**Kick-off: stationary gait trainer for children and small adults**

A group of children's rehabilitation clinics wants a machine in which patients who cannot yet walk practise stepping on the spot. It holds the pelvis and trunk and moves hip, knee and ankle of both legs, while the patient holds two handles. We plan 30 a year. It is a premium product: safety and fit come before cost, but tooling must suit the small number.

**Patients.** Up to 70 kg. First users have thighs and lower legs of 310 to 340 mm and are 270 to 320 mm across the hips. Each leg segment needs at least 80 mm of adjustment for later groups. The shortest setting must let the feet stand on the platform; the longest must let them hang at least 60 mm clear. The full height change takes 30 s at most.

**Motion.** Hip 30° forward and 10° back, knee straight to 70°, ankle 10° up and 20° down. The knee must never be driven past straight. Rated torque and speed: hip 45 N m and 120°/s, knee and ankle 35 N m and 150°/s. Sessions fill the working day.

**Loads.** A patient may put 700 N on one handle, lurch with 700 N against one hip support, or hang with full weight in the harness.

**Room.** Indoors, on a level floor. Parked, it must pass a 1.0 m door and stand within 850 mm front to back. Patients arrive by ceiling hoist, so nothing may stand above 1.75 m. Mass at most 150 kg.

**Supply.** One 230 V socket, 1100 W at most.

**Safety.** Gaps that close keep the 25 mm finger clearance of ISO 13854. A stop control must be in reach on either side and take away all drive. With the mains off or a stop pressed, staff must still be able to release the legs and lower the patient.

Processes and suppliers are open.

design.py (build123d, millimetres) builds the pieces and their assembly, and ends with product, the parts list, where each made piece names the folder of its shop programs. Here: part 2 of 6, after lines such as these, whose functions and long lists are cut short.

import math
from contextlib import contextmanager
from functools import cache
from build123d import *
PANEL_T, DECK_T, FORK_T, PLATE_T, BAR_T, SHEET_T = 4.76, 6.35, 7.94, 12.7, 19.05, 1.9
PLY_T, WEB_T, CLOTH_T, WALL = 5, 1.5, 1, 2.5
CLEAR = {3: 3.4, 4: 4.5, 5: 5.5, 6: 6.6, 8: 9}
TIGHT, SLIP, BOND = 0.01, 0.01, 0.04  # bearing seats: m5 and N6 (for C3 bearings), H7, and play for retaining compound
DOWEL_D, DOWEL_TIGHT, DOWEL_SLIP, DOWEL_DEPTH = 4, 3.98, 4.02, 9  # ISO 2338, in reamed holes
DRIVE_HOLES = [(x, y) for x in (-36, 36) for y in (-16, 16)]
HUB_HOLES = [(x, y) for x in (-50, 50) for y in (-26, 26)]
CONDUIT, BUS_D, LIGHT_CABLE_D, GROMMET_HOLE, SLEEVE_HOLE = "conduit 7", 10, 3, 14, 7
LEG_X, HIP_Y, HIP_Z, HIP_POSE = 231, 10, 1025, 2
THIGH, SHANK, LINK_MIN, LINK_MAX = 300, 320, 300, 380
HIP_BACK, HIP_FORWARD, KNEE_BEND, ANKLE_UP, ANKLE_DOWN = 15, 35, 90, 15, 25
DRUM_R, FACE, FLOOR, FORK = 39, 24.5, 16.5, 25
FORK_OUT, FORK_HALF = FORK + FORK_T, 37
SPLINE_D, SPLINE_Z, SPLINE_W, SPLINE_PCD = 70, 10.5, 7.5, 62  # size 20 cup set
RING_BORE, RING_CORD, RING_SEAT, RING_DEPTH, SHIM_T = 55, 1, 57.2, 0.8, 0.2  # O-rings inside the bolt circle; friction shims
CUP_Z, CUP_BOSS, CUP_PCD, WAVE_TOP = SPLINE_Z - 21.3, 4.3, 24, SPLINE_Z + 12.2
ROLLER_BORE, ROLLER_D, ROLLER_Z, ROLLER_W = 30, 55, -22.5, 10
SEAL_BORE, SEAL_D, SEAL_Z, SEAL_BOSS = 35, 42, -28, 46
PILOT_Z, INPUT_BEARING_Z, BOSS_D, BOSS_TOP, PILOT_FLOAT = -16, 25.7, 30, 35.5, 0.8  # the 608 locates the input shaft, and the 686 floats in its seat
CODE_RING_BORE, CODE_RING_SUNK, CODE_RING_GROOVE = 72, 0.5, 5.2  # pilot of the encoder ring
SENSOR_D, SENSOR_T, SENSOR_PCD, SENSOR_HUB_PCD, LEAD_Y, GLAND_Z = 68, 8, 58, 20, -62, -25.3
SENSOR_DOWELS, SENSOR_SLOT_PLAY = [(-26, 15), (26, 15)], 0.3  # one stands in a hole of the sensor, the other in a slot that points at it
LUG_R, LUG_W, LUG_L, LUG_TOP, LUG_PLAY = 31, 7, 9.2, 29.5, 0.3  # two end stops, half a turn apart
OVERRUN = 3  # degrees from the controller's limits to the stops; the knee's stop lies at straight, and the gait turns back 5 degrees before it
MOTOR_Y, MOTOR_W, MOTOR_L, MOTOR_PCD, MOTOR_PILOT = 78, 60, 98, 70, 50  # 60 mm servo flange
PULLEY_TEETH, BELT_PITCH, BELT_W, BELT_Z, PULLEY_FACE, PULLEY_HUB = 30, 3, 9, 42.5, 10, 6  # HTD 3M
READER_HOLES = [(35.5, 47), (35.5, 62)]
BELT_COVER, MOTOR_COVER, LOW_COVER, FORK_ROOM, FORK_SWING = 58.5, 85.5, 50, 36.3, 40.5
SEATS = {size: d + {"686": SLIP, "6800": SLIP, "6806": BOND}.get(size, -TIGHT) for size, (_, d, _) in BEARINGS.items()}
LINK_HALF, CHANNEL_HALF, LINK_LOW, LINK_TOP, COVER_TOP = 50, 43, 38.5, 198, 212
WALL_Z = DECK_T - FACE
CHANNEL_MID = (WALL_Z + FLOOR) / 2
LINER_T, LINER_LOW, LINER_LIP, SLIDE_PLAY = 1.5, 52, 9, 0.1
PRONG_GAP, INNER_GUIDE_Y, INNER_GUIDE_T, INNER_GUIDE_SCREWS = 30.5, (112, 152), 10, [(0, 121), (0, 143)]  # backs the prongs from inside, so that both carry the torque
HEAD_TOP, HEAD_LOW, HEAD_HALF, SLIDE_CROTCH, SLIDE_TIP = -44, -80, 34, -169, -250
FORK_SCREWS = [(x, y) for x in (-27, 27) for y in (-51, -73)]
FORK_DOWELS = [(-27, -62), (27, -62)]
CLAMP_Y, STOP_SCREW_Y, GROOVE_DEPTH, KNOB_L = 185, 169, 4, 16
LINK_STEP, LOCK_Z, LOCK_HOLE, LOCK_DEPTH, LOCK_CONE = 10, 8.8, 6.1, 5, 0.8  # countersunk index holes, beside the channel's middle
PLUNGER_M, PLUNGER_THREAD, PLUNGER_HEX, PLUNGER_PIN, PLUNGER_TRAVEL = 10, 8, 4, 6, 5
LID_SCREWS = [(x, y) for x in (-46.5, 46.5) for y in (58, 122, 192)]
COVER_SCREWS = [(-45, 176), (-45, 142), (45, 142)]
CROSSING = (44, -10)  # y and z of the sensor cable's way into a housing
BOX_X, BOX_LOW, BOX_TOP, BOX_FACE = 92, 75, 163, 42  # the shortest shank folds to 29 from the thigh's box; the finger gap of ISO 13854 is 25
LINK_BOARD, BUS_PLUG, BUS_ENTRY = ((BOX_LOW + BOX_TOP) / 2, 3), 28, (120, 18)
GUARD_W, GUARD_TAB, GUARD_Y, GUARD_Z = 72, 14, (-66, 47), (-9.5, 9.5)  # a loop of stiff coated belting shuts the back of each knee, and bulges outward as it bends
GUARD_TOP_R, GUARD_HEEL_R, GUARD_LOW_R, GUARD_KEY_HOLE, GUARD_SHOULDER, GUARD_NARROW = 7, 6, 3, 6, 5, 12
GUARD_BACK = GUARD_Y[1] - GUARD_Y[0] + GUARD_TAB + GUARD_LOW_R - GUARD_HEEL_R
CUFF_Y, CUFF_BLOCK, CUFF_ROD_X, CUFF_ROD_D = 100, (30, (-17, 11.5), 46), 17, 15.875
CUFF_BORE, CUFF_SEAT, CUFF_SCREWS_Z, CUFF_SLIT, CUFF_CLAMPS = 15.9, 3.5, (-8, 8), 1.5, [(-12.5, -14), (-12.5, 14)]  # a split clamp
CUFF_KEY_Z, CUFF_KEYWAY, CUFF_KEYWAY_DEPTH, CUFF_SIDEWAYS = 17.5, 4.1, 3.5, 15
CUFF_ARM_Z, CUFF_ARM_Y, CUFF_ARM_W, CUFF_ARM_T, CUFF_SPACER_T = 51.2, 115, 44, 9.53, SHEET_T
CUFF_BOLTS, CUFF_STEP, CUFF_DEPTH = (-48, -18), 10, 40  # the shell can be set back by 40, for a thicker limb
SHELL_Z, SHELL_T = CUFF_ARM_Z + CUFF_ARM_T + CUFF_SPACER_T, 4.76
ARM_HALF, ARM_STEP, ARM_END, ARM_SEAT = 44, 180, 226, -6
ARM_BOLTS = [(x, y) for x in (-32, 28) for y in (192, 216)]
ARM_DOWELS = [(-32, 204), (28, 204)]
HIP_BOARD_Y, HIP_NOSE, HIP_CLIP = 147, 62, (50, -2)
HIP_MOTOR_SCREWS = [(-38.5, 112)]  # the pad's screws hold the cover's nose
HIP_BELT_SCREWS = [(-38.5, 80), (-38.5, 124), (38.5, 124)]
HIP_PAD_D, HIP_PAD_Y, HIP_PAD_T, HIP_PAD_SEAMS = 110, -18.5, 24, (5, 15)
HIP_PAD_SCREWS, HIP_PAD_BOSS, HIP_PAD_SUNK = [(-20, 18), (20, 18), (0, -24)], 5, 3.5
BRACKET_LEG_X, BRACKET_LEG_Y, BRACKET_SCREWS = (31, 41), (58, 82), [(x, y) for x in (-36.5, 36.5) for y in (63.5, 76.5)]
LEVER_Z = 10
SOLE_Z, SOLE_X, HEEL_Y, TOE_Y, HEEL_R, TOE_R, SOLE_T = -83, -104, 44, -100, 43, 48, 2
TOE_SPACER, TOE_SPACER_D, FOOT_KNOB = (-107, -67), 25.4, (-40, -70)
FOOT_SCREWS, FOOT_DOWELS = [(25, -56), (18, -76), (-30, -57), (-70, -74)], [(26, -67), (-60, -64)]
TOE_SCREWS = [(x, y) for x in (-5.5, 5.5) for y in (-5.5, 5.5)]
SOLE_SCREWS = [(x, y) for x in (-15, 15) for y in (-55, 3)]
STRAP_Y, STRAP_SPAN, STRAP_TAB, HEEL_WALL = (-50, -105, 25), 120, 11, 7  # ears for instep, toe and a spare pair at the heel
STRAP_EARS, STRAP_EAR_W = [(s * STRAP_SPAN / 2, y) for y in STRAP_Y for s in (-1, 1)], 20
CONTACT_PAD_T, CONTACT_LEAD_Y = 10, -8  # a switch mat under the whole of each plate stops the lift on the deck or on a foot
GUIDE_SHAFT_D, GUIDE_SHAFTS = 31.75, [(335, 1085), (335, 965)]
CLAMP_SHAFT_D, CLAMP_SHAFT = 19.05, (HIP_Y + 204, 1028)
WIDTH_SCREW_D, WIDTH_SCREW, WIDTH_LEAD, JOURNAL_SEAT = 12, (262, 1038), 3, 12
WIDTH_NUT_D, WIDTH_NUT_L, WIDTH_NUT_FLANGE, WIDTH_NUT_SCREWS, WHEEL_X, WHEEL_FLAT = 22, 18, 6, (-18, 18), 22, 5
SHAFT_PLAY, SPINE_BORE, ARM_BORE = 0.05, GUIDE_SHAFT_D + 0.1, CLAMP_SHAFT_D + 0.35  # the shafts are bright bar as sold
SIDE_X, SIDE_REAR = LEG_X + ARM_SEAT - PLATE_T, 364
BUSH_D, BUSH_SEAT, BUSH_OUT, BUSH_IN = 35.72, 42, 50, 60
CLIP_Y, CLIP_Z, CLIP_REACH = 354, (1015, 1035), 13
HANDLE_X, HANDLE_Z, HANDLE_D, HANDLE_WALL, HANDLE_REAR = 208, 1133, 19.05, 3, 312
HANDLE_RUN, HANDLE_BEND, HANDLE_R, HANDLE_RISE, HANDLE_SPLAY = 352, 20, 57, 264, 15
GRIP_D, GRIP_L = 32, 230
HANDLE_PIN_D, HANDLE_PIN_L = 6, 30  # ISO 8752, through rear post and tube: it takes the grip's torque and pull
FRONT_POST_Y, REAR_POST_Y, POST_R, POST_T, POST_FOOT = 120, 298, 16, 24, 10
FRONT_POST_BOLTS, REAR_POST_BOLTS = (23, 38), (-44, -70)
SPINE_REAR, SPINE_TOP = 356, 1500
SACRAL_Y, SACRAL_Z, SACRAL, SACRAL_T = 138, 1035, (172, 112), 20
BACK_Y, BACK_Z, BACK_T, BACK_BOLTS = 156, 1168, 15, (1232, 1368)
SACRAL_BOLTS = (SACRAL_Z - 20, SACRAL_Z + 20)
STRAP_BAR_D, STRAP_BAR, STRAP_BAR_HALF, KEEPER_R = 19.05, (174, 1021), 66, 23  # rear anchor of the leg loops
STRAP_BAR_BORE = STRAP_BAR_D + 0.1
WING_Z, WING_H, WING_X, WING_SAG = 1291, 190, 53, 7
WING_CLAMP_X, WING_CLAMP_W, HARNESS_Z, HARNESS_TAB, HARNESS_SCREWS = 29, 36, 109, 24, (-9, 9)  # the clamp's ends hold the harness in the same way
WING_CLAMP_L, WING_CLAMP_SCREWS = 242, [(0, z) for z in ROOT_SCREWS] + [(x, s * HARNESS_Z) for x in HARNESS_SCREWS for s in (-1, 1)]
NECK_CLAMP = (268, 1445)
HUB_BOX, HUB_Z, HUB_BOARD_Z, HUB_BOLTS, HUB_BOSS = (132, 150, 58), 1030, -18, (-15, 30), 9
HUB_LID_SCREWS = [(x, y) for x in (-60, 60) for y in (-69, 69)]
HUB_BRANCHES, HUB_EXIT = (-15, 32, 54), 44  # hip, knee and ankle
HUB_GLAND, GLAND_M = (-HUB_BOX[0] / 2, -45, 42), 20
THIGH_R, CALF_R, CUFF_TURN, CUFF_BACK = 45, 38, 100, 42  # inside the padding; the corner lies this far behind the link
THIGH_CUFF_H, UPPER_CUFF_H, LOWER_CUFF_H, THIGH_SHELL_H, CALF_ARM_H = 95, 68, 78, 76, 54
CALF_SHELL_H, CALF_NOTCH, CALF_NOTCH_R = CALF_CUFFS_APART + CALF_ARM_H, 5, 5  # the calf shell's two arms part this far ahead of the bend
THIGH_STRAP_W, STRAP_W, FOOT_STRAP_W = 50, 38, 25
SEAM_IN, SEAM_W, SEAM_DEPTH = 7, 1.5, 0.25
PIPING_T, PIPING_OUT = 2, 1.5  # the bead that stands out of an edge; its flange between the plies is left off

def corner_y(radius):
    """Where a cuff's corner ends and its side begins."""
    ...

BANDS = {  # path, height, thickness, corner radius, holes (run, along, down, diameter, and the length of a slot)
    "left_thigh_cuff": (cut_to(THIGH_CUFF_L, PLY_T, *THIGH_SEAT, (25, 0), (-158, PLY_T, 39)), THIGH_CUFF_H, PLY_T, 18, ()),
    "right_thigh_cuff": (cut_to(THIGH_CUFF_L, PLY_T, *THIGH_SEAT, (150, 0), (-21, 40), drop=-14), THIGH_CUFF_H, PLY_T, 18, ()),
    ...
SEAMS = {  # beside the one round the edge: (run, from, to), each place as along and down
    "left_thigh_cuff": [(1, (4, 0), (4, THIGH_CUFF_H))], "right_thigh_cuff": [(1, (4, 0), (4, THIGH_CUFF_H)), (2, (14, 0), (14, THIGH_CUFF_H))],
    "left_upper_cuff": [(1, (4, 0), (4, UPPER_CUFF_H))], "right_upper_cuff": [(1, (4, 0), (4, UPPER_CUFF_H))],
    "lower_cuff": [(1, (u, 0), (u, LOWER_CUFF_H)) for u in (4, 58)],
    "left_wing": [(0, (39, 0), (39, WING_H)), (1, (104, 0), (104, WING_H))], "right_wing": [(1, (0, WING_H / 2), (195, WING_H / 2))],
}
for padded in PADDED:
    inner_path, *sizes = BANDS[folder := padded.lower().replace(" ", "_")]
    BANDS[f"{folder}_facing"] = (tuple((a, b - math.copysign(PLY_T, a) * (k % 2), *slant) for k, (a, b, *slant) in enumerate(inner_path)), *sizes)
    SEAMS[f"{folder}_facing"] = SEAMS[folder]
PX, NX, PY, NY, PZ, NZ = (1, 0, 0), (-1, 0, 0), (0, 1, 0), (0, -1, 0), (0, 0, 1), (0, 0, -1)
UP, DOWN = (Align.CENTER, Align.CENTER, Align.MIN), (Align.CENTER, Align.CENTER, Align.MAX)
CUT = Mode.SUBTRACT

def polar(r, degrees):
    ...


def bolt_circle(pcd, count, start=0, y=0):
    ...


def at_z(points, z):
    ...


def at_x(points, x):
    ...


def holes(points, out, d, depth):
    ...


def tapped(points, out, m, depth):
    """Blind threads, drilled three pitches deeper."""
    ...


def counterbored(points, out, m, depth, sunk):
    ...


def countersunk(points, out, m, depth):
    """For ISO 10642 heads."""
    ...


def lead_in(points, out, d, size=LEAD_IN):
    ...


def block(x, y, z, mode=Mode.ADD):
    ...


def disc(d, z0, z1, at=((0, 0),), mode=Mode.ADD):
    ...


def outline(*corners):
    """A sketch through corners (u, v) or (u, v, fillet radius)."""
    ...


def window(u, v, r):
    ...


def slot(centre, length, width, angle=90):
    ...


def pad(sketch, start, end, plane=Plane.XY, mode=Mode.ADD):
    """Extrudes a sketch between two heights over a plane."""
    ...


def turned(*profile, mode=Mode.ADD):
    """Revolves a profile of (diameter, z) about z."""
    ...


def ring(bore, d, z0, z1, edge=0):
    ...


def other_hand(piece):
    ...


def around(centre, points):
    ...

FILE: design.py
def make_side_plate():
    front = HIP_Y + ARM_STEP + 1
    with BuildPart() as part:
        pad(outline((front, 978, 10), (240, 936, 20), (SIDE_REAR, 936, 26), (SIDE_REAR, 1116, 26), (236, 1104, 30), (front, 1064, 10)), 0, PLATE_T, Plane.YZ)
        holes(at_x(GUIDE_SHAFTS, 0), NX, BUSH_SEAT, PLATE_T)
        lead_in(at_x(GUIDE_SHAFTS, PLATE_T), PX, BUSH_SEAT)
        holes(at_x([CLAMP_SHAFT], 0), NX, CLAMP_SHAFT_D + 1.5, PLATE_T)
        holes(at_x([WIDTH_SCREW], 0), NX, WIDTH_NUT_D - 0.5, PLATE_T)
        holes([(0, WIDTH_SCREW[0], WIDTH_SCREW[1] + z) for z in WIDTH_NUT_SCREWS], NX, 4, PLATE_T)
        holes([(0, WIDTH_SCREW[0] + y, WIDTH_SCREW[1]) for y in WIDTH_NUT_SCREWS], NX, 4, PLATE_T)  # for the outer width guard
        holes([(0, HIP_Y + y, HIP_Z + x) for x, y in ARM_DOWELS], NX, DOWEL_TIGHT, PLATE_T)
        holes([(0, HIP_Y + y, HIP_Z + x) for x, y in ARM_BOLTS], NX, CLEAR[6], PLATE_T)
        holes([(0, REAR_POST_Y, HANDLE_Z + z) for z in REAR_POST_BOLTS], NX, 5, PLATE_T)
        holes([(0, CLIP_Y, z) for z in CLIP_Z], NX, 4, PLATE_T)
    return part.part


def make_bush_housing():
    seat, free = BUSH_SEAT + 0.04, BUSH_SEAT - 0.4  # pressed into the side plate
    with BuildPart() as part:
        turned((BUSH_D + 1, -BUSH_IN), (free - 2, -BUSH_IN), (free, 1 - BUSH_IN), (free, -PLATE_T - 1), (seat, -PLATE_T), (seat, 0), (47, 0), (47, 22), (43, 24),
               (43, BUSH_OUT - 1.5), (40, BUSH_OUT), (BUSH_D + 1, BUSH_OUT), (BUSH_D, BUSH_OUT - 0.5), (BUSH_D, 0.5 - BUSH_IN))
    return part.part


def make_spine():
    sacral, back = SACRAL_Y + PANEL_T, BACK_Y + PANEL_T
    arms = [p for z in BACK_BOLTS[::-1] for p in ((240, z + 20, 12), (back, z + 14), (back, z - 14), (240, z - 20, 12))]
    with BuildPart() as part:
        pad(outline((sacral, SACRAL_Z - 34), (190, SACRAL_Z - 34, 15), (280, 942, 20), (SPINE_REAR, 942, 15), (SPINE_REAR, 1108, 15), (296, 1130, 30), (286, SPINE_TOP, 12),
                    (240, SPINE_TOP, 12), *arms, (240, 1110, 25), (190, SACRAL_Z + 34, 15), (sacral, SACRAL_Z + 34)), -BAR_T / 2, BAR_T / 2, Plane.YZ)
        holes(at_x(GUIDE_SHAFTS, BAR_T / 2), PX, SPINE_BORE, BAR_T)
        lead_in(at_x(GUIDE_SHAFTS, BAR_T / 2), PX, SPINE_BORE)
        holes(at_x([CLAMP_SHAFT], BAR_T / 2), PX, CLAMP_SHAFT_D + 1.5, BAR_T)
        holes(at_x([WIDTH_SCREW], BAR_T / 2), PX, 13, BAR_T)
        holes(at_x([STRAP_BAR], BAR_T / 2), PX, STRAP_BAR_BORE, BAR_T)
        lead_in(at_x([STRAP_BAR], BAR_T / 2), PX, STRAP_BAR_BORE)
        holes([(0, STRAP_BAR[0], SACRAL_Z - 34)], NZ, 6, STRAP_BAR[1] - SACRAL_Z + 34)
        holes(at_x([NECK_CLAMP], BAR_T / 2), PX, 6, BAR_T)
        tapped([(0, sacral, z) for z in SACRAL_BOLTS] + [(0, back, z) for z in BACK_BOLTS], NY, 5, 14)
        tapped([(0, SPINE_REAR, HUB_Z + z) for z in HUB_BOLTS], PY, 5, 11)
    return part.part


def make_neck_bracket():
    """Slotted holder for a head rest, about its clamp screw."""
    with BuildPart() as part:
        pad(outline((-22, -72, 8), (34, -72, 12), (38, 10, 30), (16, 70, 12), (-22, 70, 8)), 0, DECK_T, Plane.YZ)
        pad(slot((0, 20), 47, CLEAR[6]), 0, DECK_T, Plane.YZ, CUT)
        pad(slot((12, -38), 40, 18), 0, DECK_T, Plane.YZ, CUT)
    return part.part


def post_eye():
    """The bore for the handle and its set screw."""
    holes([(0, POST_T / 2, 0)], PY, HANDLE_D + 0.15, POST_T)
    holes([(0, 0, POST_R)], PZ, 6, POST_R)


@cache
def make_front_post():
    foot = HIP_Z + ARM_HALF - HANDLE_Z
    with BuildPart() as part:
        pad(outline((0, foot), (45, foot), (45, foot + POST_FOOT, 2), (POST_R, foot + POST_FOOT, 2.6), (POST_R, POST_R, 11), (-POST_R, POST_R, 11), (-POST_R, foot + 3, 3)), -POST_T / 2, POST_T / 2, Plane.XZ)
        post_eye()
        holes([(x, 0, foot) for x in FRONT_POST_BOLTS], NZ, CLEAR[5], POST_FOOT)
    return part.part


def make_rear_post():
    seat, across = SIDE_X - HANDLE_X, Vector(PX).rotate(Axis.Y, HANDLE_SPLAY)
    with BuildSketch() as side_view:
        add(outline((-10, -80, 3), (seat, -80), (seat, 0), (-10, 0)))
        Circle(POST_R)
        fillet(side_view.vertices().filter_by_position(Axis.Y, -POST_R, -1), 3.5)
    with BuildPart() as part:
        pad(side_view.sketch, -POST_T / 2, POST_T / 2, Plane.XZ)
        post_eye()
        holes([across * POST_R], across, HANDLE_PIN_D, 2 * POST_R)
        holes([(seat, 0, z) for z in REAR_POST_BOLTS], PX, CLEAR[5], 20)
    return part.part


def handle_tip():
    """At the handle's front end, z along the tube."""
    return Pos(0, -HANDLE_RUN, HANDLE_R) * Rot(-HANDLE_BEND, 0, 0) * Pos(0, -HANDLE_RISE, -HANDLE_R) * Rot(90, 0, 0)


def make_handle():
    with BuildPart() as part:
        with BuildLine(Plane.YZ):
            run = Line((0, 0), (-HANDLE_RUN, 0))
            bend = CenterArc((-HANDLE_RUN, HANDLE_R), HANDLE_R, -90 - HANDLE_BEND, HANDLE_BEND)
            PolarLine(bend @ 0, HANDLE_RISE, 180 - HANDLE_BEND)
        with BuildSketch(Plane.XZ):
            Circle(HANDLE_D / 2)
            Circle(HANDLE_D / 2 - HANDLE_WALL, mode=CUT)
        sweep()
        holes([(HANDLE_D / 2, REAR_POST_Y - HANDLE_REAR, 0)], PX, HANDLE_PIN_D, HANDLE_D)
    return part.part


def make_grip():
    return ring(HANDLE_D, GRIP_D, -GRIP_L, 0)


def make_hub_box():
    """Its floor lies on the spine; y is up."""
    w, h, deep = HUB_BOX
    with BuildPart() as part:
        pad(window((-w / 2, w / 2), (-h / 2, h / 2), 7), 0, deep)
        pad(window((WALL - w / 2, w / 2 - WALL), (WALL - h / 2, h / 2 - WALL), 4.5), 4, deep, mode=CUT)
        disc(9, 0, deep, HUB_LID_SCREWS)
        disc(8, 0, HUB_BOSS, around((0, HUB_BOARD_Z), HUB_HOLES))
        holes(at_z(HUB_LID_SCREWS, deep), PZ, 2.3, 10)
        holes(at_z(around((0, HUB_BOARD_Z), HUB_HOLES), HUB_BOSS), PZ, 2.3, HUB_BOSS)
        holes([(0, y, 4) for y in HUB_BOLTS], PZ, CLEAR[5], 4)
        for point, out in hub_exits():
            holes([point], out, GROMMET_HOLE, WALL)
        holes([HUB_GLAND], NX, GLAND_M + 0.3, WALL)
    return part.part


def hub_exits():
    w, h, deep = HUB_BOX
    return [((s * w / 2, y, HUB_EXIT), (s, 0, 0)) for y in HUB_BRANCHES for s in (-1, 1)]


def make_hub_lid():
    w, h, deep = HUB_BOX
    with BuildPart() as part:
        pad(window((-w / 2, w / 2), (-h / 2, h / 2), 7), 0, SHEET_T)
        holes(at_z(HUB_LID_SCREWS, SHEET_T), PZ, CLEAR[3], SHEET_T)
    return part.part


# ---------------------------------------------------------------- pads: plate, foam and stretched cover

def hip_pad_outline(inset):
    with BuildSketch() as sketch:
        Circle(HIP_PAD_D / 2 - inset)
    return sketch.sketch


def sacral_outline(inset):
    w, h = SACRAL[0] / 2 - inset, SACRAL[1] / 2 - inset
    return window((-w, w), (-h, h), 18 - inset)


def back_outline(inset):
    """Waisted, with shoulders and a neck; y is up from its lower edge."""
    half = [(82 - inset, inset, 16 - inset), (84 - inset, 66, 90 - inset), (60 - inset, 150, 120 + inset), (79 - inset, 270 - inset, 30 - inset),
            (32 - inset, 270 - inset, 8 + inset), (32 - inset, 335 - inset, 20 - inset)]
    return outline(*half, *[(-x, y, r) for x, y, r in half[::-1]])


PADS = {"hip_pad": (hip_pad_outline, HIP_PAD_T, 12), "sacral": (sacral_outline, SACRAL_T, 10), "back": (back_outline, BACK_T, 7)}  # outline, foam, edge radius


def cushion(name, inset, low=0):
    shape, foam, edge = PADS[name]
    with BuildPart() as part:
        pad(shape(inset), low, PANEL_T + foam + CLOTH_T - inset)
        fillet(part.edges().group_by(Axis.Z)[-1], edge - inset)
    return part.part


def pad_cover(name):
    with BuildPart() as part:
        add(cushion(name, 0))
        add(cushion(name, CLOTH_T), mode=CUT)
    return part.part


def pad_foam(name):
    shape, foam, edge = PADS[name]
    with BuildPart() as part:
        pad(shape(0.7 * edge + CLOTH_T), PANEL_T, PANEL_T + foam)
    return part.part


def make_hip_pad_plate():
    with BuildPart() as part:
        pad(hip_pad_outline(CLOTH_T), 0, PANEL_T)
        holes(at_z(around((0, -HIP_PAD_Y), HIP_PAD_SCREWS), PANEL_T), PZ, 4, PANEL_T)
    return part.part


def make_sacral_plate():
    with BuildPart() as part:
        pad(sacral_outline(CLOTH_T), 0, PANEL_T)
        countersunk([(0, z - SACRAL_Z, PANEL_T) for z in SACRAL_BOLTS], PZ, 5, PANEL_T)
    return part.part


def wing_screws(side):
    return around((side * WING_CLAMP_X, WING_Z - BACK_Z), WING_CLAMP_SCREWS)


def make_back_plate():
    with BuildPart() as part:
        pad(back_outline(CLOTH_T), 0, PANEL_T)
        countersunk([(0, z - BACK_Z, PANEL_T) for z in BACK_BOLTS], PZ, 5, PANEL_T)
        holes(at_z(wing_screws(1) + wing_screws(-1), PANEL_T), PZ, 4, PANEL_T)
    return part.part


def make_hip_pad_foam():
    return pad_foam("hip_pad")


def make_sacral_foam():
    return pad_foam("sacral")


def make_back_foam():
    return pad_foam("back")


def make_hip_pad_cover():
    return pad_cover("hip_pad")


def make_hip_pad_piping():
    return ring(HIP_PAD_D, HIP_PAD_D + 4, 0, 2.5, 0.6)


def make_sacral_cover():
    return pad_cover("sacral")


def make_sacral_piping():
    with BuildPart() as part:
        pad(sacral_outline(-PIPING_OUT), 0, PIPING_T)
        pad(sacral_outline(0), 0, PIPING_T, mode=CUT)
    return part.part


def make_back_cover():
    return pad_cover("back")


def make_wing_clamp():
    with BuildPart() as part:
        pad(window((-WING_CLAMP_W / 2, WING_CLAMP_W / 2), (-WING_CLAMP_L / 2, WING_CLAMP_L / 2), 4), 0, DECK_T)
        holes(at_z(WING_CLAMP_SCREWS, DECK_T), PZ, CLEAR[4], DECK_T)
    return part.part


# ---------------------------------------------------------------- cuffs, wings, shells and straps

def fold_slant(path, k):
    return path[k][2] if 0 < k < len(path) and len(path[k]) > 2 else 0


def fold_axis(path, k, thick):
    a, radius, *_ = path[k]
    return Pos(0, radius + thick if a > 0 else -radius) * Rot(0, -fold_slant(path, k), 0)


def band_places(name):
    """Where each run and turn of a band begins: x along it, y through its thickness, the top edge at z = 0."""
    path, height, thick, corner, drilled = BANDS[name]
    places = [Location()]
    for k, (a, b, *_) in enumerate(path):
        if k % 2 == 0:
            places.append(places[-1] * Pos(a, 0, -b))
        else:
            axis = fold_axis(path, k, thick)
            places.append(places[-1] * axis * Rot(0, 0, a) * axis.inverse())
    return places


def band_layer(name, low, high, inset=0):
    """A band between two heights of its thickness, less a margin all round."""
    path, height, thick, corner, drilled = BANDS[name]
    top, bottom = inset, height - inset
    with BuildPart() as part:
        for k, ((a, b, *_), place) in enumerate(zip(path, band_places(name))):
            if k % 2 == 0:
                first, last = k == 0, k == len(path) - 1
                start, end = (math.tan(math.radians(fold_slant(path, k + s))) for s in (-1, 1))
                corners = [(inset * first + start * z, -z, (corner - inset) * first) for z in (bottom, top)] + [(a - inset * last + end * z, -z, (corner - inset) * last) for z in (top, bottom)]
                pad(outline(*[(x, z - b * x / a, r) for x, z, r in corners]), -high, -low, Plane(place * Plane.XZ.location))
            else:
                axis, slant = place * fold_axis(path, k, thick), fold_slant(path, k)
                section = window((low, high), [-z / math.cos(math.radians(slant)) for z in (bottom, top)], 0)
                revolve(place * Rot(0, -slant, 0) * (Plane.YZ * section), axis=Axis(axis.position, Plane(axis).z_dir * a), revolution_arc=abs(a))
    return part.part


def seam_ends(name, run, start, end):
    """On its run, stopping at the seam round the edge."""
    length, drop = BANDS[name][0][2 * run]
    start, end = Vector(start), Vector(end)
    short = (end - start).normalized() * SEAM_IN
    return [(p.X, p.Y + drop * p.X / length) for p in (start + short, end - short)]


def band(name):
    path, height, thick, corner, drilled = BANDS[name]
    faces = [Plane(place * Plane.XZ.location) for place in band_places(name)[::2]]
    with BuildPart() as part:
        add(band_layer(name, 0, thick))
        for run, along, down, d, *long in drilled:
            if long:
                pad(window((along - d / 2, along + d / 2), (-down - long[0] / 2, long[0] / 2 - down), 1), -thick, 0, faces[run], CUT)
            else:
                holes([faces[run].from_local_coords((along, -down))], faces[run].z_dir, d, thick)
        if name in SEAMS:
            skin = thick * name.endswith("facing")
            add(band_layer(name, skin - SEAM_DEPTH, skin + SEAM_DEPTH, SEAM_IN - SEAM_W / 2) - band_layer(name, skin - 1, skin + 1, SEAM_IN + SEAM_W / 2), mode=CUT)
            for run, *ends in SEAMS[name]:
                (u0, v0), (u1, v1) = seam_ends(name, run, *ends)
                groove = slot(((u0 + u1) / 2, -(v0 + v1) / 2), math.hypot(u1 - u0, v1 - v0) + 1, SEAM_W, math.degrees(math.atan2(v0 - v1, u1 - u0)))
                pad(groove, -skin - SEAM_DEPTH, SEAM_DEPTH - skin, faces[run], CUT)
    return part.part


def shell_bolts(name, radius):
    """On the shell's inner face."""
    side = band_places(name)[2]
    return [(side * Pos(corner_y(radius) - y, 0, -BANDS[name][1] / 2)).position for y in CUFF_BOLTS], -Plane(side).y_dir


def make_calf_shell():
    with BuildPart() as part:
        add(band("calf_shell"))
        pad(window((-100, CALF_NOTCH), (CALF_ARM_H - CALF_SHELL_H, -CALF_ARM_H), CALF_NOTCH_R), -2 * SHELL_T, 150, Plane(band_places("calf_shell")[2] * Plane.XZ.location), CUT)
        countersunk(*shell_bolts("calf_shell", CALF_R), 5, SHELL_T)
    return part.part


def make_thigh_shell():
    with BuildPart() as part:
        add(band("thigh_shell"))
        countersunk(*shell_bolts("thigh_shell", THIGH_R), 5, SHELL_T)
    return part.part


def make_left_thigh_cuff():
    return band("left_thigh_cuff")


def make_left_thigh_cuff_facing():
    return band("left_thigh_cuff_facing")


def make_right_thigh_cuff():
    return band("right_thigh_cuff")


def make_right_thigh_cuff_facing():
    return band("right_thigh_cuff_facing")


def make_left_upper_cuff():
    return band("left_upper_cuff")


def make_left_upper_cuff_facing():
    return band("left_upper_cuff_facing")


def make_right_upper_cuff():
    return band("right_upper_cuff")


def make_right_upper_cuff_facing():
    return band("right_upper_cuff_facing")


def make_lower_cuff():
    return band("lower_cuff")


def make_lower_cuff_facing():
    return band("lower_cuff_facing")


def make_left_thigh_strap():
    return band("left_thigh_strap")


def make_right_thigh_strap():
    return band("right_thigh_strap")


def make_left_wing():
    return band("left_wing")


def make_left_wing_facing():
    return band("left_wing_facing")


def make_right_wing():
    return band("right_wing")


def make_right_wing_facing():
    return band("right_wing_facing")


def make_harness_pad():
    return band("harness_pad")


def make_wing_root():
    return band("wing_root")


def make_left_harness_strap():
    return band("left_harness_strap")


def make_right_harness_strap():
    return band("right_harness_strap")


def make_left_harness_loop():
    return band("left_harness_loop")


def make_right_harness_loop():
    return band("right_harness_loop")


def make_left_cuff_strap():
    return band("left_cuff_strap")


def make_right_cuff_strap():
    return band("right_cuff_strap")


def make_left_ankle_strap():
    return band("left_ankle_strap")


def make_right_ankle_strap():
    return band("right_ankle_strap")


def make_seat_strap():
    return band("seat_strap")


def make_seat_pad():
    return band("seat_pad")


def make_foot_strap():
    return band("foot_strap")


def make_foot_hook_strap():
    return band("foot_hook_strap")


def make_toe_strap():
    return band("toe_strap")


def make_toe_hook_strap():
    return band("toe_hook_strap")


def make_hip_bulkhead():
    return band("hip_bulkhead")


def make_knee_guard():
    """Its lower end is narrowed to lie between the fork plates."""
    shoulder = band_places("knee_guard")[4].position.Y - GUARD_SHOULDER
    with BuildPart() as part:
        add(band("knee_guard"))
        for z in (0, GUARD_NARROW - GUARD_W):
            block((-2 * GUARD_BACK, -GUARD_TAB), (-GUARD_W, shoulder), (z - GUARD_NARROW, z), CUT)
    return part.part


def piping(name):
    """Round a band's edge, half way through its plies."""
    middle = PLY_T if name in SEAMS else PLY_T / 2
    with BuildPart() as part:
        add(band_layer(name, middle - PIPING_T / 2, middle + PIPING_T / 2, -PIPING_OUT))
        add(band_layer(name, middle - PIPING_T, middle + PIPING_T), mode=CUT)
    return part.part


def make_left_thigh_cuff_piping():
    return piping("left_thigh_cuff")


def make_right_thigh_cuff_piping():
    return piping("right_thigh_cuff")


def make_left_upper_cuff_piping():
    return piping("left_upper_cuff")


def make_right_upper_cuff_piping():
    return piping("right_upper_cuff")


def make_lower_cuff_piping():
    return piping("lower_cuff")


def make_left_wing_piping():
    return piping("left_wing")


def make_right_wing_piping():
    return piping("right_wing")


def make_harness_pad_piping():
    return piping("harness_pad")


def make_seat_pad_piping():
    return piping("seat_pad")


def tape(length, width):
    with BuildPart() as part:
        pad(window((-length / 2, length / 2), (-width / 2, width / 2), 1), 0, WEB_T)
    return part.part


def make_hook_strip():
    return tape(156, 20)


def make_loop_strip():
    return make_hook_strip()


def make_strap_hook():
    return tape(70, STRAP_W - 2)


def make_shell_hook():
    return tape(30, STRAP_W)


# ---------------------------------------------------------------- joint module

@cache
def make_drum():
    rim, ring_floor = FLOOR - 0.2, SPLINE_Z - RING_DEPTH  # the rim stays clear, so that the screws clamp the circular spline
    with BuildPart() as part:
        turned((SEAL_D, ROLLER_Z - 0.5), (SEAL_D, SEAL_Z + 0.4), (SEAL_D + 0.8, SEAL_Z), (SEAL_BOSS, SEAL_Z), (SEAL_BOSS, -FACE), (2 * DRUM_R - 1, -FACE), (2 * DRUM_R, 0.5 - FACE),
               (2 * DRUM_R, rim), (SPLINE_D + 0.8, rim), (SPLINE_D, rim - 0.4), (SPLINE_D, SPLINE_Z), (RING_SEAT, SPLINE_Z), (RING_SEAT, ring_floor),
               (ROLLER_D + 0.6, ring_floor), (SEATS["roller"], ring_floor - 0.3), (SEATS["roller"], ROLLER_Z), (SEAL_BOSS, ROLLER_Z), (SEAL_BOSS - 1, ROLLER_Z - 0.5))
        tapped(at_z(bolt_circle(SPLINE_PCD, 12), SPLINE_Z), PZ, 3, 7)
    return part.part


def make_hip_drum():
    return make_drum()


def make_bearing_sleeve():
    """Faced to suit: the circular spline presses it on the crossed roller bearing's outer ring."""
    return ring(52, ROLLER_D - 0.1, ROLLER_Z + ROLLER_W, SPLINE_Z)


def make_seal_sleeve():
    """Bonded to the hub against the inner ring; the lip seal runs on it."""
    return ring(ROLLER_BORE + 0.05, SEAL_BORE, -FORK_OUT, ROLLER_Z, 0.4)


def make_output_hub():
    end, shoulder, top, floor = SHIM_T - FORK_OUT, ROLLER_Z + ROLLER_W, CUP_Z - SHIM_T, PILOT_Z - PILOT_FLOAT
    with BuildPart() as part:
        turned((0, end - 3), (9, end - 3), (9.96, end - 2.5), (9.96, end), (ROLLER_BORE - 1, end), (ROLLER_BORE + TIGHT, end + 0.5), (ROLLER_BORE + TIGHT, shoulder), (34, shoulder), (34, top - 0.5), (33, top),
               (15.96, top), (15.96, CUP_Z + 2.7), (15.4, CUP_Z + 3), (13.6, CUP_Z + 3), (SEATS["686"], CUP_Z + 2.7), (SEATS["686"], floor), (10.5, floor), (10.5, PILOT_Z - 2), (0, PILOT_Z - 2))
        tapped(at_z(bolt_circle(CUP_PCD, 8), top), PZ, 3, 6.6)
        tapped(at_z(bolt_circle(SENSOR_HUB_PCD, 6), end), NZ, 5, 7.2)
    return part.part


def make_clamp_ring():
    with BuildPart() as part:
        add(ring(16.5, 32, 0, SHEET_T))
        holes(at_z(bolt_circle(CUP_PCD, 8), SHEET_T), PZ, CLEAR[3], SHEET_T)
    return part.part


KEY_Z, PULLEY_SCREW = (SPLINE_Z + WAVE_TOP) / 2, PULLEY_FACE / 2 + 1 + PULLEY_HUB / 2
SHAFT_TOP = BELT_Z + PULLEY_SCREW + PULLEY_HUB / 2


def make_input_shaft():
    with BuildPart() as part:
        turned((0, PILOT_Z), (5.2, PILOT_Z), (6 + TIGHT, PILOT_Z + 0.4), (6 + TIGHT, PILOT_Z + 5), (8, PILOT_Z + 5), (8, PILOT_Z + 7), (12, PILOT_Z + 9), (12, SPLINE_Z), (8.98, SPLINE_Z),
               (8.98, WAVE_TOP - 0.6), (8 + TIGHT, WAVE_TOP - 0.1), (8 + TIGHT, INPUT_BEARING_Z + 7), (7.98, INPUT_BEARING_Z + 8), (7.98, SHAFT_TOP - 0.5), (7, SHAFT_TOP), (0, SHAFT_TOP))
        pad(slot((0, KEY_Z), 8, 3), 2.7, 6, Plane.YZ, CUT)  # DIN 6885 keyway
        block((3.5, 5), (-4, 4), (SHAFT_TOP - 7, SHAFT_TOP), CUT)  # flat for the pulley's set screw
    return part.part

def lug_sweep(first, last, play=0):
    """The stop lug, swept from one angle to another; play widens it without making it longer."""
    beyond = math.degrees(((LUG_L - LUG_W) / 2 - play) / LUG_R)
    with BuildSketch() as arc:
        with BuildLine(mode=Mode.PRIVATE) as middle:
            CenterArc((0, 0), LUG_R, first - beyond, last - first + 2 * beyond)
        SlotArc(middle.wire(), LUG_W + 2 * play)
    return arc.sketch


def drive_seats(lug_angle):
    """What a hip arm and a link housing share: the stop lugs, and seats for reducer, O-ring, bearings and motor."""
    ring_roof = SPLINE_Z + SPLINE_W + RING_DEPTH
    disc(BOSS_D + 3, FACE, FORK)
    add(ring(0, BOSS_D - BOND, FACE, BOSS_TOP, 0.3))
    for angle in (lug_angle, lug_angle + 180):
        pad(lug_sweep(angle, angle), FACE, LUG_TOP)
    for d, top in ((SPLINE_D, SPLINE_Z + SPLINE_W), (RING_SEAT, ring_roof), (SEATS["608"], INPUT_BEARING_Z + 7), (17, BOSS_TOP)):
        disc(d, FLOOR, top, mode=CUT)
    lead_in([(0, 0, FLOOR)], NZ, SPLINE_D)
    lead_in([(0, 0, ring_roof)], NZ, SEATS["608"])
    counterbored(at_z(bolt_circle(SPLINE_PCD, 12, lug_angle + 15), FACE), PZ, 3, FACE - FLOOR, 3.2)
    pad(slot((0, MOTOR_Y), MOTOR_PILOT + 2.4, MOTOR_PILOT + 0.4), FLOOR, FACE, mode=CUT)  # the motor slides to tension the belt
    for point in bolt_circle(MOTOR_PCD, 4, 45, MOTOR_Y):
        pad(slot(point, CLEAR[5] + 2, CLEAR[5]), FLOOR, FACE, mode=CUT)


@cache
def make_right_link_housing():
    with BuildPart() as part:
        disc(2 * DRUM_R, FLOOR, FACE)
        pad(outline(*[(s * x, y, r) for s in (1, -1) for x, y, r in [(DRUM_R, 0, 0), (DRUM_R, LINK_LOW, 5), (LINK_HALF, LINK_LOW, 0), (LINK_HALF, LINK_TOP, 0)][::s]]), FLOOR, FACE)
        for s in (-1, 1):
            block((s * CHANNEL_HALF, s * LINK_HALF), (LINK_LOW, LINK_TOP), (WALL_Z, FLOOR))
            holes([(s * LINK_HALF, STOP_SCREW_Y, CHANNEL_MID)], (s, 0, 0), 5, LINK_HALF - CHANNEL_HALF)  # screws that keep liner and slide in
        holes([(-LINK_HALF, CLAMP_Y, CHANNEL_MID + LOCK_Z)], NX, PLUNGER_M, LINK_HALF - CHANNEL_HALF)  # index plunger
        drive_seats(90)
        pad(window((-24, 24), (154, 184), 10), FLOOR, FACE, mode=CUT)
        holes(at_z(INNER_GUIDE_SCREWS, FACE), PZ, 4, FACE - FLOOR)
        holes(at_z(READER_HOLES, FACE), PZ, 3, FACE - FLOOR)
        tapped(at_z(LID_SCREWS, WALL_Z), NZ, 3, 7)
        tapped(at_z(COVER_SCREWS, FACE), PZ, 3, 7)
        holes([(-LINK_HALF, CUFF_Y, z) for z in CUFF_SCREWS_Z], NX, 5, LINK_HALF - CHANNEL_HALF)
        holes([(-LINK_HALF, *CROSSING)], NX, SLEEVE_HOLE, LINK_HALF - CHANNEL_HALF)
        holes([(LINK_HALF, GUARD_Y[1], z) for z in GUARD_Z], PX, 4, LINK_HALF - CHANNEL_HALF)
        board = at_x(around(LINK_BOARD, DRIVE_HOLES), LINK_HALF)
        holes([p for p in board if p[2] < 0], PX, 3, LINK_HALF - CHANNEL_HALF)
        tapped([p for p in board if p[2] > 0], PX, 3, 7)
    return part.part


def make_left_link_housing():
    return other_hand(make_right_link_housing())


HIP_LUG = (HIP_FORWARD - HIP_BACK) / 2


@cache
def make_right_hip_arm():
    shaft = (CLAMP_SHAFT[1] - HIP_Z, CLAMP_SHAFT[0] - HIP_Y)
    with BuildPart() as part:
        disc(2 * DRUM_R, FLOOR, FACE)
        pad(outline((DRUM_R, 0), (DRUM_R, 30, 10), (ARM_HALF, 42), (ARM_HALF, 70), (-ARM_HALF, 70), (-ARM_HALF, 58), (-30, 48, 8.5), polar(DRUM_R, 168)), FLOOR, FACE)
        pad(outline((32, 42), (ARM_HALF, 42), (ARM_HALF, ARM_END, 6), (-ARM_HALF, ARM_END, 6), (-ARM_HALF, 58), (32, 58)), -FACE, FACE)
        pad(window((-32, 32), (20, 118), 8.5), -FACE, FLOOR, mode=CUT)  # motor bay
        pad(window((-26, 26), (164, ARM_STEP + 12), 8.5), -FACE, ARM_SEAT, mode=CUT)
        block((-ARM_HALF, ARM_HALF), (ARM_STEP, ARM_END), (-FACE, ARM_SEAT), CUT)  # seat of the side plate
        drive_seats(HIP_LUG)
        holes([(14, 113, FACE)], PZ, 7.5, FACE - FLOOR)  # way of the reader's lead
        tapped(at_z(READER_HOLES + HIP_BELT_SCREWS, FACE), PZ, 3, 7)
        tapped(at_z(HIP_MOTOR_SCREWS + around((0, HIP_BOARD_Y), DRIVE_HOLES), -FACE), NZ, 3, 7)
        tapped(at_z(BRACKET_SCREWS, -FACE), NZ, 4, 14)
        tapped(at_z(ARM_BOLTS, ARM_SEAT), NZ, 6, 17)
        holes(at_z(ARM_DOWELS, ARM_SEAT), NZ, DOWEL_SLIP, DOWEL_DEPTH)
        holes(at_z([shaft], ARM_SEAT), NZ, ARM_BORE, FACE - ARM_SEAT)
        lead_in(at_z([shaft], ARM_SEAT), NZ, ARM_BORE)
        holes([(ARM_HALF, shaft[1], LEVER_Z)], PX, 6, ARM_HALF - shaft[0])
        holes([(ARM_HALF, shaft[1], LEVER_Z)], PX, CLEAR[6], 16)
        tapped([(ARM_HALF, FRONT_POST_Y - HIP_Y, HANDLE_X + x - LEG_X) for x in FRONT_POST_BOLTS], PX, 5, 8.4)
        tapped([(ARM_HALF, *HIP_CLIP)], PX, 4, 7.2)
    return part.part


def make_left_hip_arm():
    return other_hand(make_right_hip_arm())


# ---------------------------------------------------------------- forks and slides

def fork_blank():
    disc(2 * DRUM_R, 0, FORK_T)
    pad(outline((-FORK_HALF, 0), (-FORK_HALF, SLIDE_CROTCH, 8), (FORK_HALF, SLIDE_CROTCH, 8), (FORK_HALF, 0)), 0, FORK_T)
    pad(window((-16, 16), (SLIDE_CROTCH + 14, HEAD_LOW - 30), 10), 0, FORK_T, mode=CUT)
    holes(at_z(FORK_SCREWS, FORK_T), PZ, CLEAR[5], FORK_T)
    holes(at_z(FORK_DOWELS, FORK_T), PZ, DOWEL_TIGHT, FORK_T)


def foot_link_blank():
    low = SOLE_Z + 0.5
    disc(2 * DRUM_R, 0, FORK_T)
    pad(outline(polar(DRUM_R, 160), (-58, -46, 45), (-122, -53, 13), (-122, low, 13), (34, low, 14), polar(DRUM_R, -4)), 0, FORK_T)
    holes(at_z(FOOT_SCREWS, FORK_T), PZ, CLEAR[5], FORK_T)
    holes(at_z(around(TOE_SPACER, TOE_SCREWS), FORK_T), PZ, CLEAR[4], FORK_T)
    holes(at_z(FOOT_DOWELS, FORK_T), PZ, DOWEL_TIGHT, FORK_T)


TICKS = [COVER_TOP - length for length in range(LINK_MIN + LINK_STEP, LINK_MAX, LINK_STEP)]  # read against the cover's top edge
TICK_X, TICK_W, TICK_DEPTH = (28, 35), 0.3, 0.3


def length_scale():
    with Locations(*[(s * sum(TICK_X) / 2, y, FORK_T) for y in TICKS for s in (-1, 1)]):
        Box(TICK_X[1] - TICK_X[0], TICK_W, TICK_DEPTH, align=DOWN, mode=CUT)


def driven_side():
    """The torque sensor's bolt circle and dowels, and the hole for its lead."""
    disc(SEAL_BOSS + 2, 0, FORK_T, mode=CUT)
    holes(at_z(bolt_circle(SENSOR_PCD, 6), FORK_T), PZ, 5, FORK_T)
    holes(at_z(SENSOR_DOWELS, FORK_T), PZ, DOWEL_TIGHT, FORK_T)
    holes([(0, LEAD_Y, FORK_T)], PZ, 9, FORK_T)


def idle_side(first, last):
    """The 6806's seat, the slots whose ends meet the stop lugs at these angles, and on each face the encoder ring's pilot, for either leg."""
    for turn in (0, 180):
        pad(lug_sweep(first + turn, last + turn, LUG_PLAY), 0, FORK_T, mode=CUT)
    disc(SEATS["6806"], 0, FORK_T, mode=CUT)
    for z, out in ((FORK_T, PZ), (0, NZ)):
        lead_in([(0, 0, z)], out, SEATS["6806"])
        add(ring(CODE_RING_BORE - BOND, CODE_RING_BORE + 2 * CODE_RING_GROOVE, z - CODE_RING_SUNK, z + CODE_RING_SUNK), mode=CUT)


def make_driven_fork_plate():
    with BuildPart() as part:
        fork_blank()
        driven_side()
        length_scale()
    return part.part


def make_hip_fork_plate():
    swing = (HIP_FORWARD + HIP_BACK) / 2 + OVERRUN
    with BuildPart() as part:
        fork_blank()
        idle_side(90 - swing, 90 + swing)
        length_scale()
    return part.part


def make_knee_fork_plate():
    with BuildPart() as part:
        fork_blank()
        idle_side(90 - KNEE_BEND - OVERRUN, 90)
    return part.part


def make_driven_foot_link():
    with BuildPart() as part:
        foot_link_blank()
        driven_side()
        holes(at_z([FOOT_KNOB], FORK_T), PZ, CLEAR[5], FORK_T)
    return part.part


def make_idle_foot_link():
    with BuildPart() as part:
        foot_link_blank()
        idle_side(90 - ANKLE_DOWN - OVERRUN, 90 + ANKLE_UP + OVERRUN)
    return part.part


SLIDE_HALF = CHANNEL_HALF - LINER_T - SLIDE_PLAY


def make_slide():
    """Its head lies between the fork plates; its prongs pass the next joint's motor."""
    low, high = WALL_Z + LINER_T + SLIDE_PLAY, FLOOR - LINER_T - SLIDE_PLAY
    with BuildPart() as part:
        pad(window((-HEAD_HALF, HEAD_HALF), (HEAD_LOW, HEAD_TOP), 2), -FORK, FORK)
        pad(outline(*[(s * x, y, r) for s in (1, -1) for x, y, r in
                      [(HEAD_HALF, HEAD_LOW + 12, 0), (HEAD_HALF, HEAD_LOW - 5, 9), (SLIDE_HALF, HEAD_LOW - 10, 1), (SLIDE_HALF, SLIDE_TIP, 2), (PRONG_GAP, SLIDE_TIP, 2), (PRONG_GAP, SLIDE_CROTCH, 6.5)][::s]]), low, high)
        pad(window((-20, 20), (LEAD_Y - 9, LEAD_Y + 9), 8.5), -FORK, FORK, mode=CUT)  # the sensor's lead turns here
        pad(window((-22, 22), (SLIDE_CROTCH + 22, HEAD_LOW - 10), 10), low, high, mode=CUT)
        pad(window((-PRONG_GAP, PRONG_GAP), (SLIDE_TIP, INNER_GUIDE_Y[1] + 9 - LINK_MIN), 8.5), FLOOR - INNER_GUIDE_T - 0.3, high, mode=CUT)  # passes over the inner guide
        block((-LINK_HALF, LINK_HALF), (SLIDE_TIP, CROSSING[0] + 26 - LINK_MIN), (low, CROSSING[1] + 4), CUT)  # clears the sensor's cable
        for s in (-1, 1):
            tapped(at_z(FORK_SCREWS, s * FORK), (0, 0, s), 5, 10)
            holes(at_z(FORK_DOWELS, s * FORK), (0, 0, s), DOWEL_SLIP, DOWEL_DEPTH)
            holes([(s * HEAD_HALF, LEAD_Y, 0)], (s, 0, 0), SLEEVE_HOLE, 20)
            tapped([(s * HEAD_HALF, GUARD_Y[0], z) for z in GUARD_Z], (s, 0, 0), 4, 7)
            pad(slot((STOP_SCREW_Y - (LINK_MIN + LINK_MAX) / 2, CHANNEL_MID), LINK_MAX - LINK_MIN + 5, 5.6, 0), s * (SLIDE_HALF - GROOVE_DEPTH), s * LINK_HALF, Plane.YZ, CUT)
            row = [(s * SLIDE_HALF, CLAMP_Y - length, CHANNEL_MID + LOCK_Z) for length in range(LINK_MIN, LINK_MAX + 1, LINK_STEP)]
            holes(row, (s, 0, 0), LOCK_HOLE, LOCK_DEPTH)
            lead_in(row, (s, 0, 0), LOCK_HOLE, LOCK_CONE)
    return part.part


def make_liner():
    half = (FLOOR - WALL_Z) / 2
    with BuildPart() as part:
        block((CHANNEL_HALF - LINER_LIP, CHANNEL_HALF), (LINER_LOW, LINK_TOP), (-half, half))
        block((0, CHANNEL_HALF - LINER_T), (LINER_LOW, LINK_TOP), (LINER_T - half, half - LINER_T), CUT)
        holes([(CHANNEL_HALF, CLAMP_Y, k * LOCK_Z) for k in (-1, 1)], PX, PLUNGER_M + 0.5, LINER_T)
        holes([(CHANNEL_HALF, STOP_SCREW_Y, 0)], PX, 5.2, LINER_T)
    return part.part


def make_inner_guide():
    half = PRONG_GAP - SLIDE_PLAY
    with BuildPart() as part:
        pad(window((-half, half), INNER_GUIDE_Y, 2), FLOOR - INNER_GUIDE_T, FLOOR)
        countersunk(at_z(INNER_GUIDE_SCREWS, FLOOR - INNER_GUIDE_T), NZ, 4, INNER_GUIDE_T)
    return part.part


def make_slide_lid():
    gap = MOTOR_W / 2 + 1.5
    with BuildPart() as part:
        pad(outline(*[(s * x, y, r) for s in (1, -1) for x, y, r in [(gap, MOTOR_Y + gap + 1, 4), (gap, LINK_LOW, 2), (LINK_HALF, LINK_LOW, 1), (LINK_HALF, LINK_TOP, 1)][::s]]), -FACE, WALL_Z)
        pad(window((-24, 24), (128, 180), 10), -FACE, WALL_Z, mode=CUT)
        countersunk(at_z(LID_SCREWS, -FACE), NZ, 3, DECK_T)
        holes([(s * x, y, -FACE) for x, y in COVER_SCREWS for s in (-1, 1)], NZ, 3, DECK_T)  # for either leg
    return part.part


def make_cuff_block():
    deep, (low, high), wide = CUFF_BLOCK
    with BuildPart() as part:
        pad(outline((0, low), (0, high), (-deep, high, 4), (-deep, low, 1)), -wide / 2, wide / 2)
        holes([(-CUFF_ROD_X, 0, wide / 2)], PZ, CUFF_BORE, wide)
        counterbored([(-deep, 0, z) for z in CUFF_SCREWS_Z], NX, 5, deep, deep - CUFF_SEAT)
        holes([(-deep, 0, s * CUFF_KEY_Z) for s in (-1, 1)], NX, 4, deep - CUFF_ROD_X)  # for either leg
        holes(at_x(CUFF_CLAMPS, -deep), NX, 4, deep)
        holes(at_x(CUFF_CLAMPS, -deep), NX, CLEAR[4], deep - CUFF_ROD_X + CUFF_SLIT)
        block((-CUFF_ROD_X - CUFF_SLIT / 2, CUFF_SLIT / 2 - CUFF_ROD_X), (low, 0), (-wide, wide), CUT)
    return part.part


def make_cuff_rod():
    """The thumb screw in its closed keyway keeps it upright and captive while the clamp is open."""
    with BuildPart() as part:
        add(ring(0, CUFF_ROD_D, -FORK, CUFF_ARM_Z + CUFF_ARM_T, 0.5))
        pad(slot((0, CUFF_KEY_Z - CUFF_SIDEWAYS / 2), CUFF_SIDEWAYS + CUFF_KEYWAY, CUFF_KEYWAY), -CUFF_ROD_D, CUFF_KEYWAY_DEPTH - CUFF_ROD_D / 2, Plane.YZ, CUT)
    return part.part


def make_cuff_arm():
    """In the link's axes. It keeps its full width as far as the first bolt of a shell that is set right back."""
    x, first, last = -LINK_HALF - CUFF_ROD_X, CUFF_BOLTS[0], CUFF_BOLTS[1] + CUFF_DEPTH
    low = CUFF_ARM_Y - 9
    high = low + CUFF_ARM_W
    with BuildPart() as part:
        pad(outline((x - 16, CUFF_Y - 16, 15), (x + 26, CUFF_Y - 16, 13), (x + 48, low, 10), (last + 9, low, 4), (last + 9, high - 16, 6), (first + CUFF_DEPTH + 10, high, 20),
                    (x + 14, high, 20), (x - 16, CUFF_ARM_Y + 10, 20)), 0, CUFF_ARM_T)
        holes([(x, CUFF_Y, CUFF_ARM_T)], PZ, 16, CUFF_ARM_T)
        holes([(u, CUFF_ARM_Y, CUFF_ARM_T) for u in range(first, last + 1, CUFF_STEP)], PZ, 5, CUFF_ARM_T)
    return part.part


def make_cuff_spacer():
    """Leaves room for the strap's eye between shell and arm."""
    with BuildPart() as part:
        pad(window((CUFF_BOLTS[0] - 8, CUFF_BOLTS[1] + 8), (-11, 11), 3), 0, CUFF_SPACER_T)
        holes([(x, 0, CUFF_SPACER_T) for x in CUFF_BOLTS], PZ, CLEAR[5], CUFF_SPACER_T)
    return part.part


# ---------------------------------------------------------------- feet

def make_foot_block():
    with BuildPart() as part:
        pad(outline((31, -49, 3), (-42, -49, 8), (-80, -62, 8), (-80, SOLE_Z, 3), (31, SOLE_Z, 6)), -FORK, FORK)
        pad(window((-18, 18), (LEAD_Y - 8, LEAD_Y + 8), 7), -FORK, FORK, mode=CUT)
        holes([(31, LEAD_Y, 0)], PX, SLEEVE_HOLE, 20)
        holes([(CONTACT_LEAD_Y, SOLE_Z, 0)], NY, SLEEVE_HOLE, LEAD_Y - SOLE_Z)  # way of the contact pad's lead
        for s in (-1, 1):
            tapped(at_z(FOOT_SCREWS + [FOOT_KNOB], s * FORK), (0, 0, s), 5, 10)
            holes(at_z(FOOT_DOWELS, s * FORK), (0, 0, s), DOWEL_SLIP, DOWEL_DEPTH)
        tapped([(y, SOLE_Z, x) for x, y in SOLE_SCREWS if y < 0], NY, 5, 11.5)
        holes([(y, SOLE_Z, x) for x, y in SOLE_SCREWS if y > 0], NY, 5, 14)
    return part.part


def make_toe_spacer():
    with BuildPart() as part:
        add(ring(0, TOE_SPACER_D, -FORK, FORK, 0.5))
        for s in (-1, 1):
            tapped(at_z(TOE_SCREWS, s * FORK), (0, 0, s), 4, 10)
    return part.part


def sole_outline(inset):
    lean = math.degrees(math.asin((TOE_R - HEEL_R) / (HEEL_Y - TOE_Y)))
    flank = [(polar(r - inset, lean)[0], y + polar(r - inset, lean)[1]) for r, y in ((TOE_R, TOE_Y), (HEEL_R, HEEL_Y))]
    with BuildSketch() as sketch:
        add(outline(*flank, *[(-x, y) for x, y in flank[::-1]]))
        for r, y in ((TOE_R, TOE_Y), (HEEL_R, HEEL_Y)):
            with Locations((0, y)):
                Circle(r - inset)
    return sketch.sketch


HEEL_SCREWS = [(x, y + HEEL_Y) for x, y in (polar(HEEL_R - HEEL_WALL / 2, a) for a in (25, 90, 155))]


def foot_outline():
    """About the sole's middle line; the tongue goes under the foot block and the toe spacer."""
    with BuildSketch() as sketch:
        add(sole_outline(0))
        add(window((0, FORK - SOLE_X), (min(STRAP_Y) - STRAP_EAR_W / 2, max(STRAP_Y) + STRAP_EAR_W / 2), 6))
        for y in STRAP_Y:
            add(slot((0, y), STRAP_SPAN + STRAP_EAR_W, STRAP_EAR_W, 0))
    return sketch.sketch


def make_foot_plate():
    with BuildPart() as part:
        pad(foot_outline(), -DECK_T / 2, DECK_T / 2)
        holes(at_z(around((-SOLE_X, 0), SOLE_SCREWS), DECK_T / 2), PZ, CLEAR[5], DECK_T)
        holes([(-SOLE_X, CONTACT_LEAD_Y, DECK_T / 2)], PZ, SLEEVE_HOLE, DECK_T)
        holes(at_z(STRAP_EARS, DECK_T / 2), PZ, 4, DECK_T)
        holes(at_z(HEEL_SCREWS, DECK_T / 2), PZ, CLEAR[3], DECK_T)
    return part.part


def make_sole():
    with BuildPart() as part:
        pad(sole_outline(HEEL_WALL + 0.5), 0, SOLE_T)
    return part.part


@cache
def make_left_contact_pad():
    """The screw heads lie deep in its holes."""
    with BuildPart() as part:
        pad(foot_outline(), -CONTACT_PAD_T, 0)
        for points, d in ((around((-SOLE_X, 0), SOLE_SCREWS), 11), (HEEL_SCREWS, 8), (STRAP_EARS, 5)):
            disc(d, -CONTACT_PAD_T, 0, points, CUT)
    return part.part


def make_right_contact_pad():
    return other_hand(make_left_contact_pad())


def make_heel_cup():
    with BuildPart() as part:
        revolve(Pos(0, HEEL_Y) * (Plane.XZ * outline((HEEL_R - HEEL_WALL, 0), (HEEL_R, 0), (HEEL_R + 3, 38, 1.5), (HEEL_R - 1, 38, 1.5), (HEEL_R - HEEL_WALL, 12))), axis=Axis((0, HEEL_Y, 0), PZ), revolution_arc=180)
        pad(outline((HEEL_Y - 1, 12), (HEEL_Y + 26, 40), (HEEL_Y - 1, 40)), -60, 60, Plane.YZ, CUT)
        holes(at_z(HEEL_SCREWS, 0), NZ, 2.3, 9)
    return part.part


# ---------------------------------------------------------------- covers: an outer body less the same, one wall smaller

def crowned(sketch, base, top, radius):
    """A sketch raised from base to top, with the top edge rounded."""
    with BuildPart() as part:
        pad(sketch, base, top)
        fillet(part.edges().group_by(Axis.Z)[-1 if top > base else 0], radius)
    return part.part


def cover_bosses(points, way, skin):
    """Sunk screw seats that reach down to the housing."""
    with BuildPart() as bosses:
        disc(9.4, way * FACE, way * MOTOR_COVER, points)
        add(skin, mode=Mode.INTERSECT)
    add(bosses.part)
    disc(CLEAR[3], way * FACE, way * MOTOR_COVER, points, CUT)
    disc(6.2, way * (FACE + 3), way * MOTOR_COVER, points, CUT)


def finger_guard(x, y, skin):
    """A lip inside the rim that closes the gap beside the fork; ribs hang from its free edges, the first x and the last y."""
    with BuildPart() as lip:
        block((x[0], x[0] + math.copysign(2, x[0])), y, (FORK_OUT + 0.8, FORK_ROOM))
        block(x, (y[1] - 2, y[1]), (FORK_OUT + 0.8, FORK_ROOM))
        disc(2 * DRUM_R + 1.6, FORK_OUT, FORK_ROOM, mode=CUT)
        block(x, y, (FORK_ROOM, FORK_ROOM + 2))
        add(skin, mode=Mode.INTERSECT)
    add(lip.part)


def link_outline(w, nose):
    half = LINK_HALF - w
    return outline((-half, COVER_TOP - w, 14 - w), (-half, 14, 60 - w), (w - nose + 2, w - nose, 36 - w), (nose - w - 2, w - nose, 36 - w), (half, 14, 60 - w), (half, COVER_TOP - w, 14 - w))


@cache
def motor_cover_body(w):
    with BuildPart() as bulge:
        pad(outline((w, -10), (w, w - 47, 9), (42 + w / 2, w - MOTOR_COVER, 14 - w), (114 - w / 2, w - MOTOR_COVER, 14 - w), (136 - w, w - 47, 9), (136 - w, -10)), w - 46, 46 - w, Plane.YZ)
        fillet([e for e in bulge.edges() if abs(e.center().X) > 40 and e.center().Z < -11], 8 - w)
    with BuildPart() as part:
        add(crowned(link_outline(w, 40), -10, w - LOW_COVER, 7 - w))
        add(bulge.part)
        add(crowned(window((20, BOX_X - w), (BOX_LOW + w, BOX_TOP - w), 11 - w), -10, w - BOX_FACE, 9 - w))
    return part.part
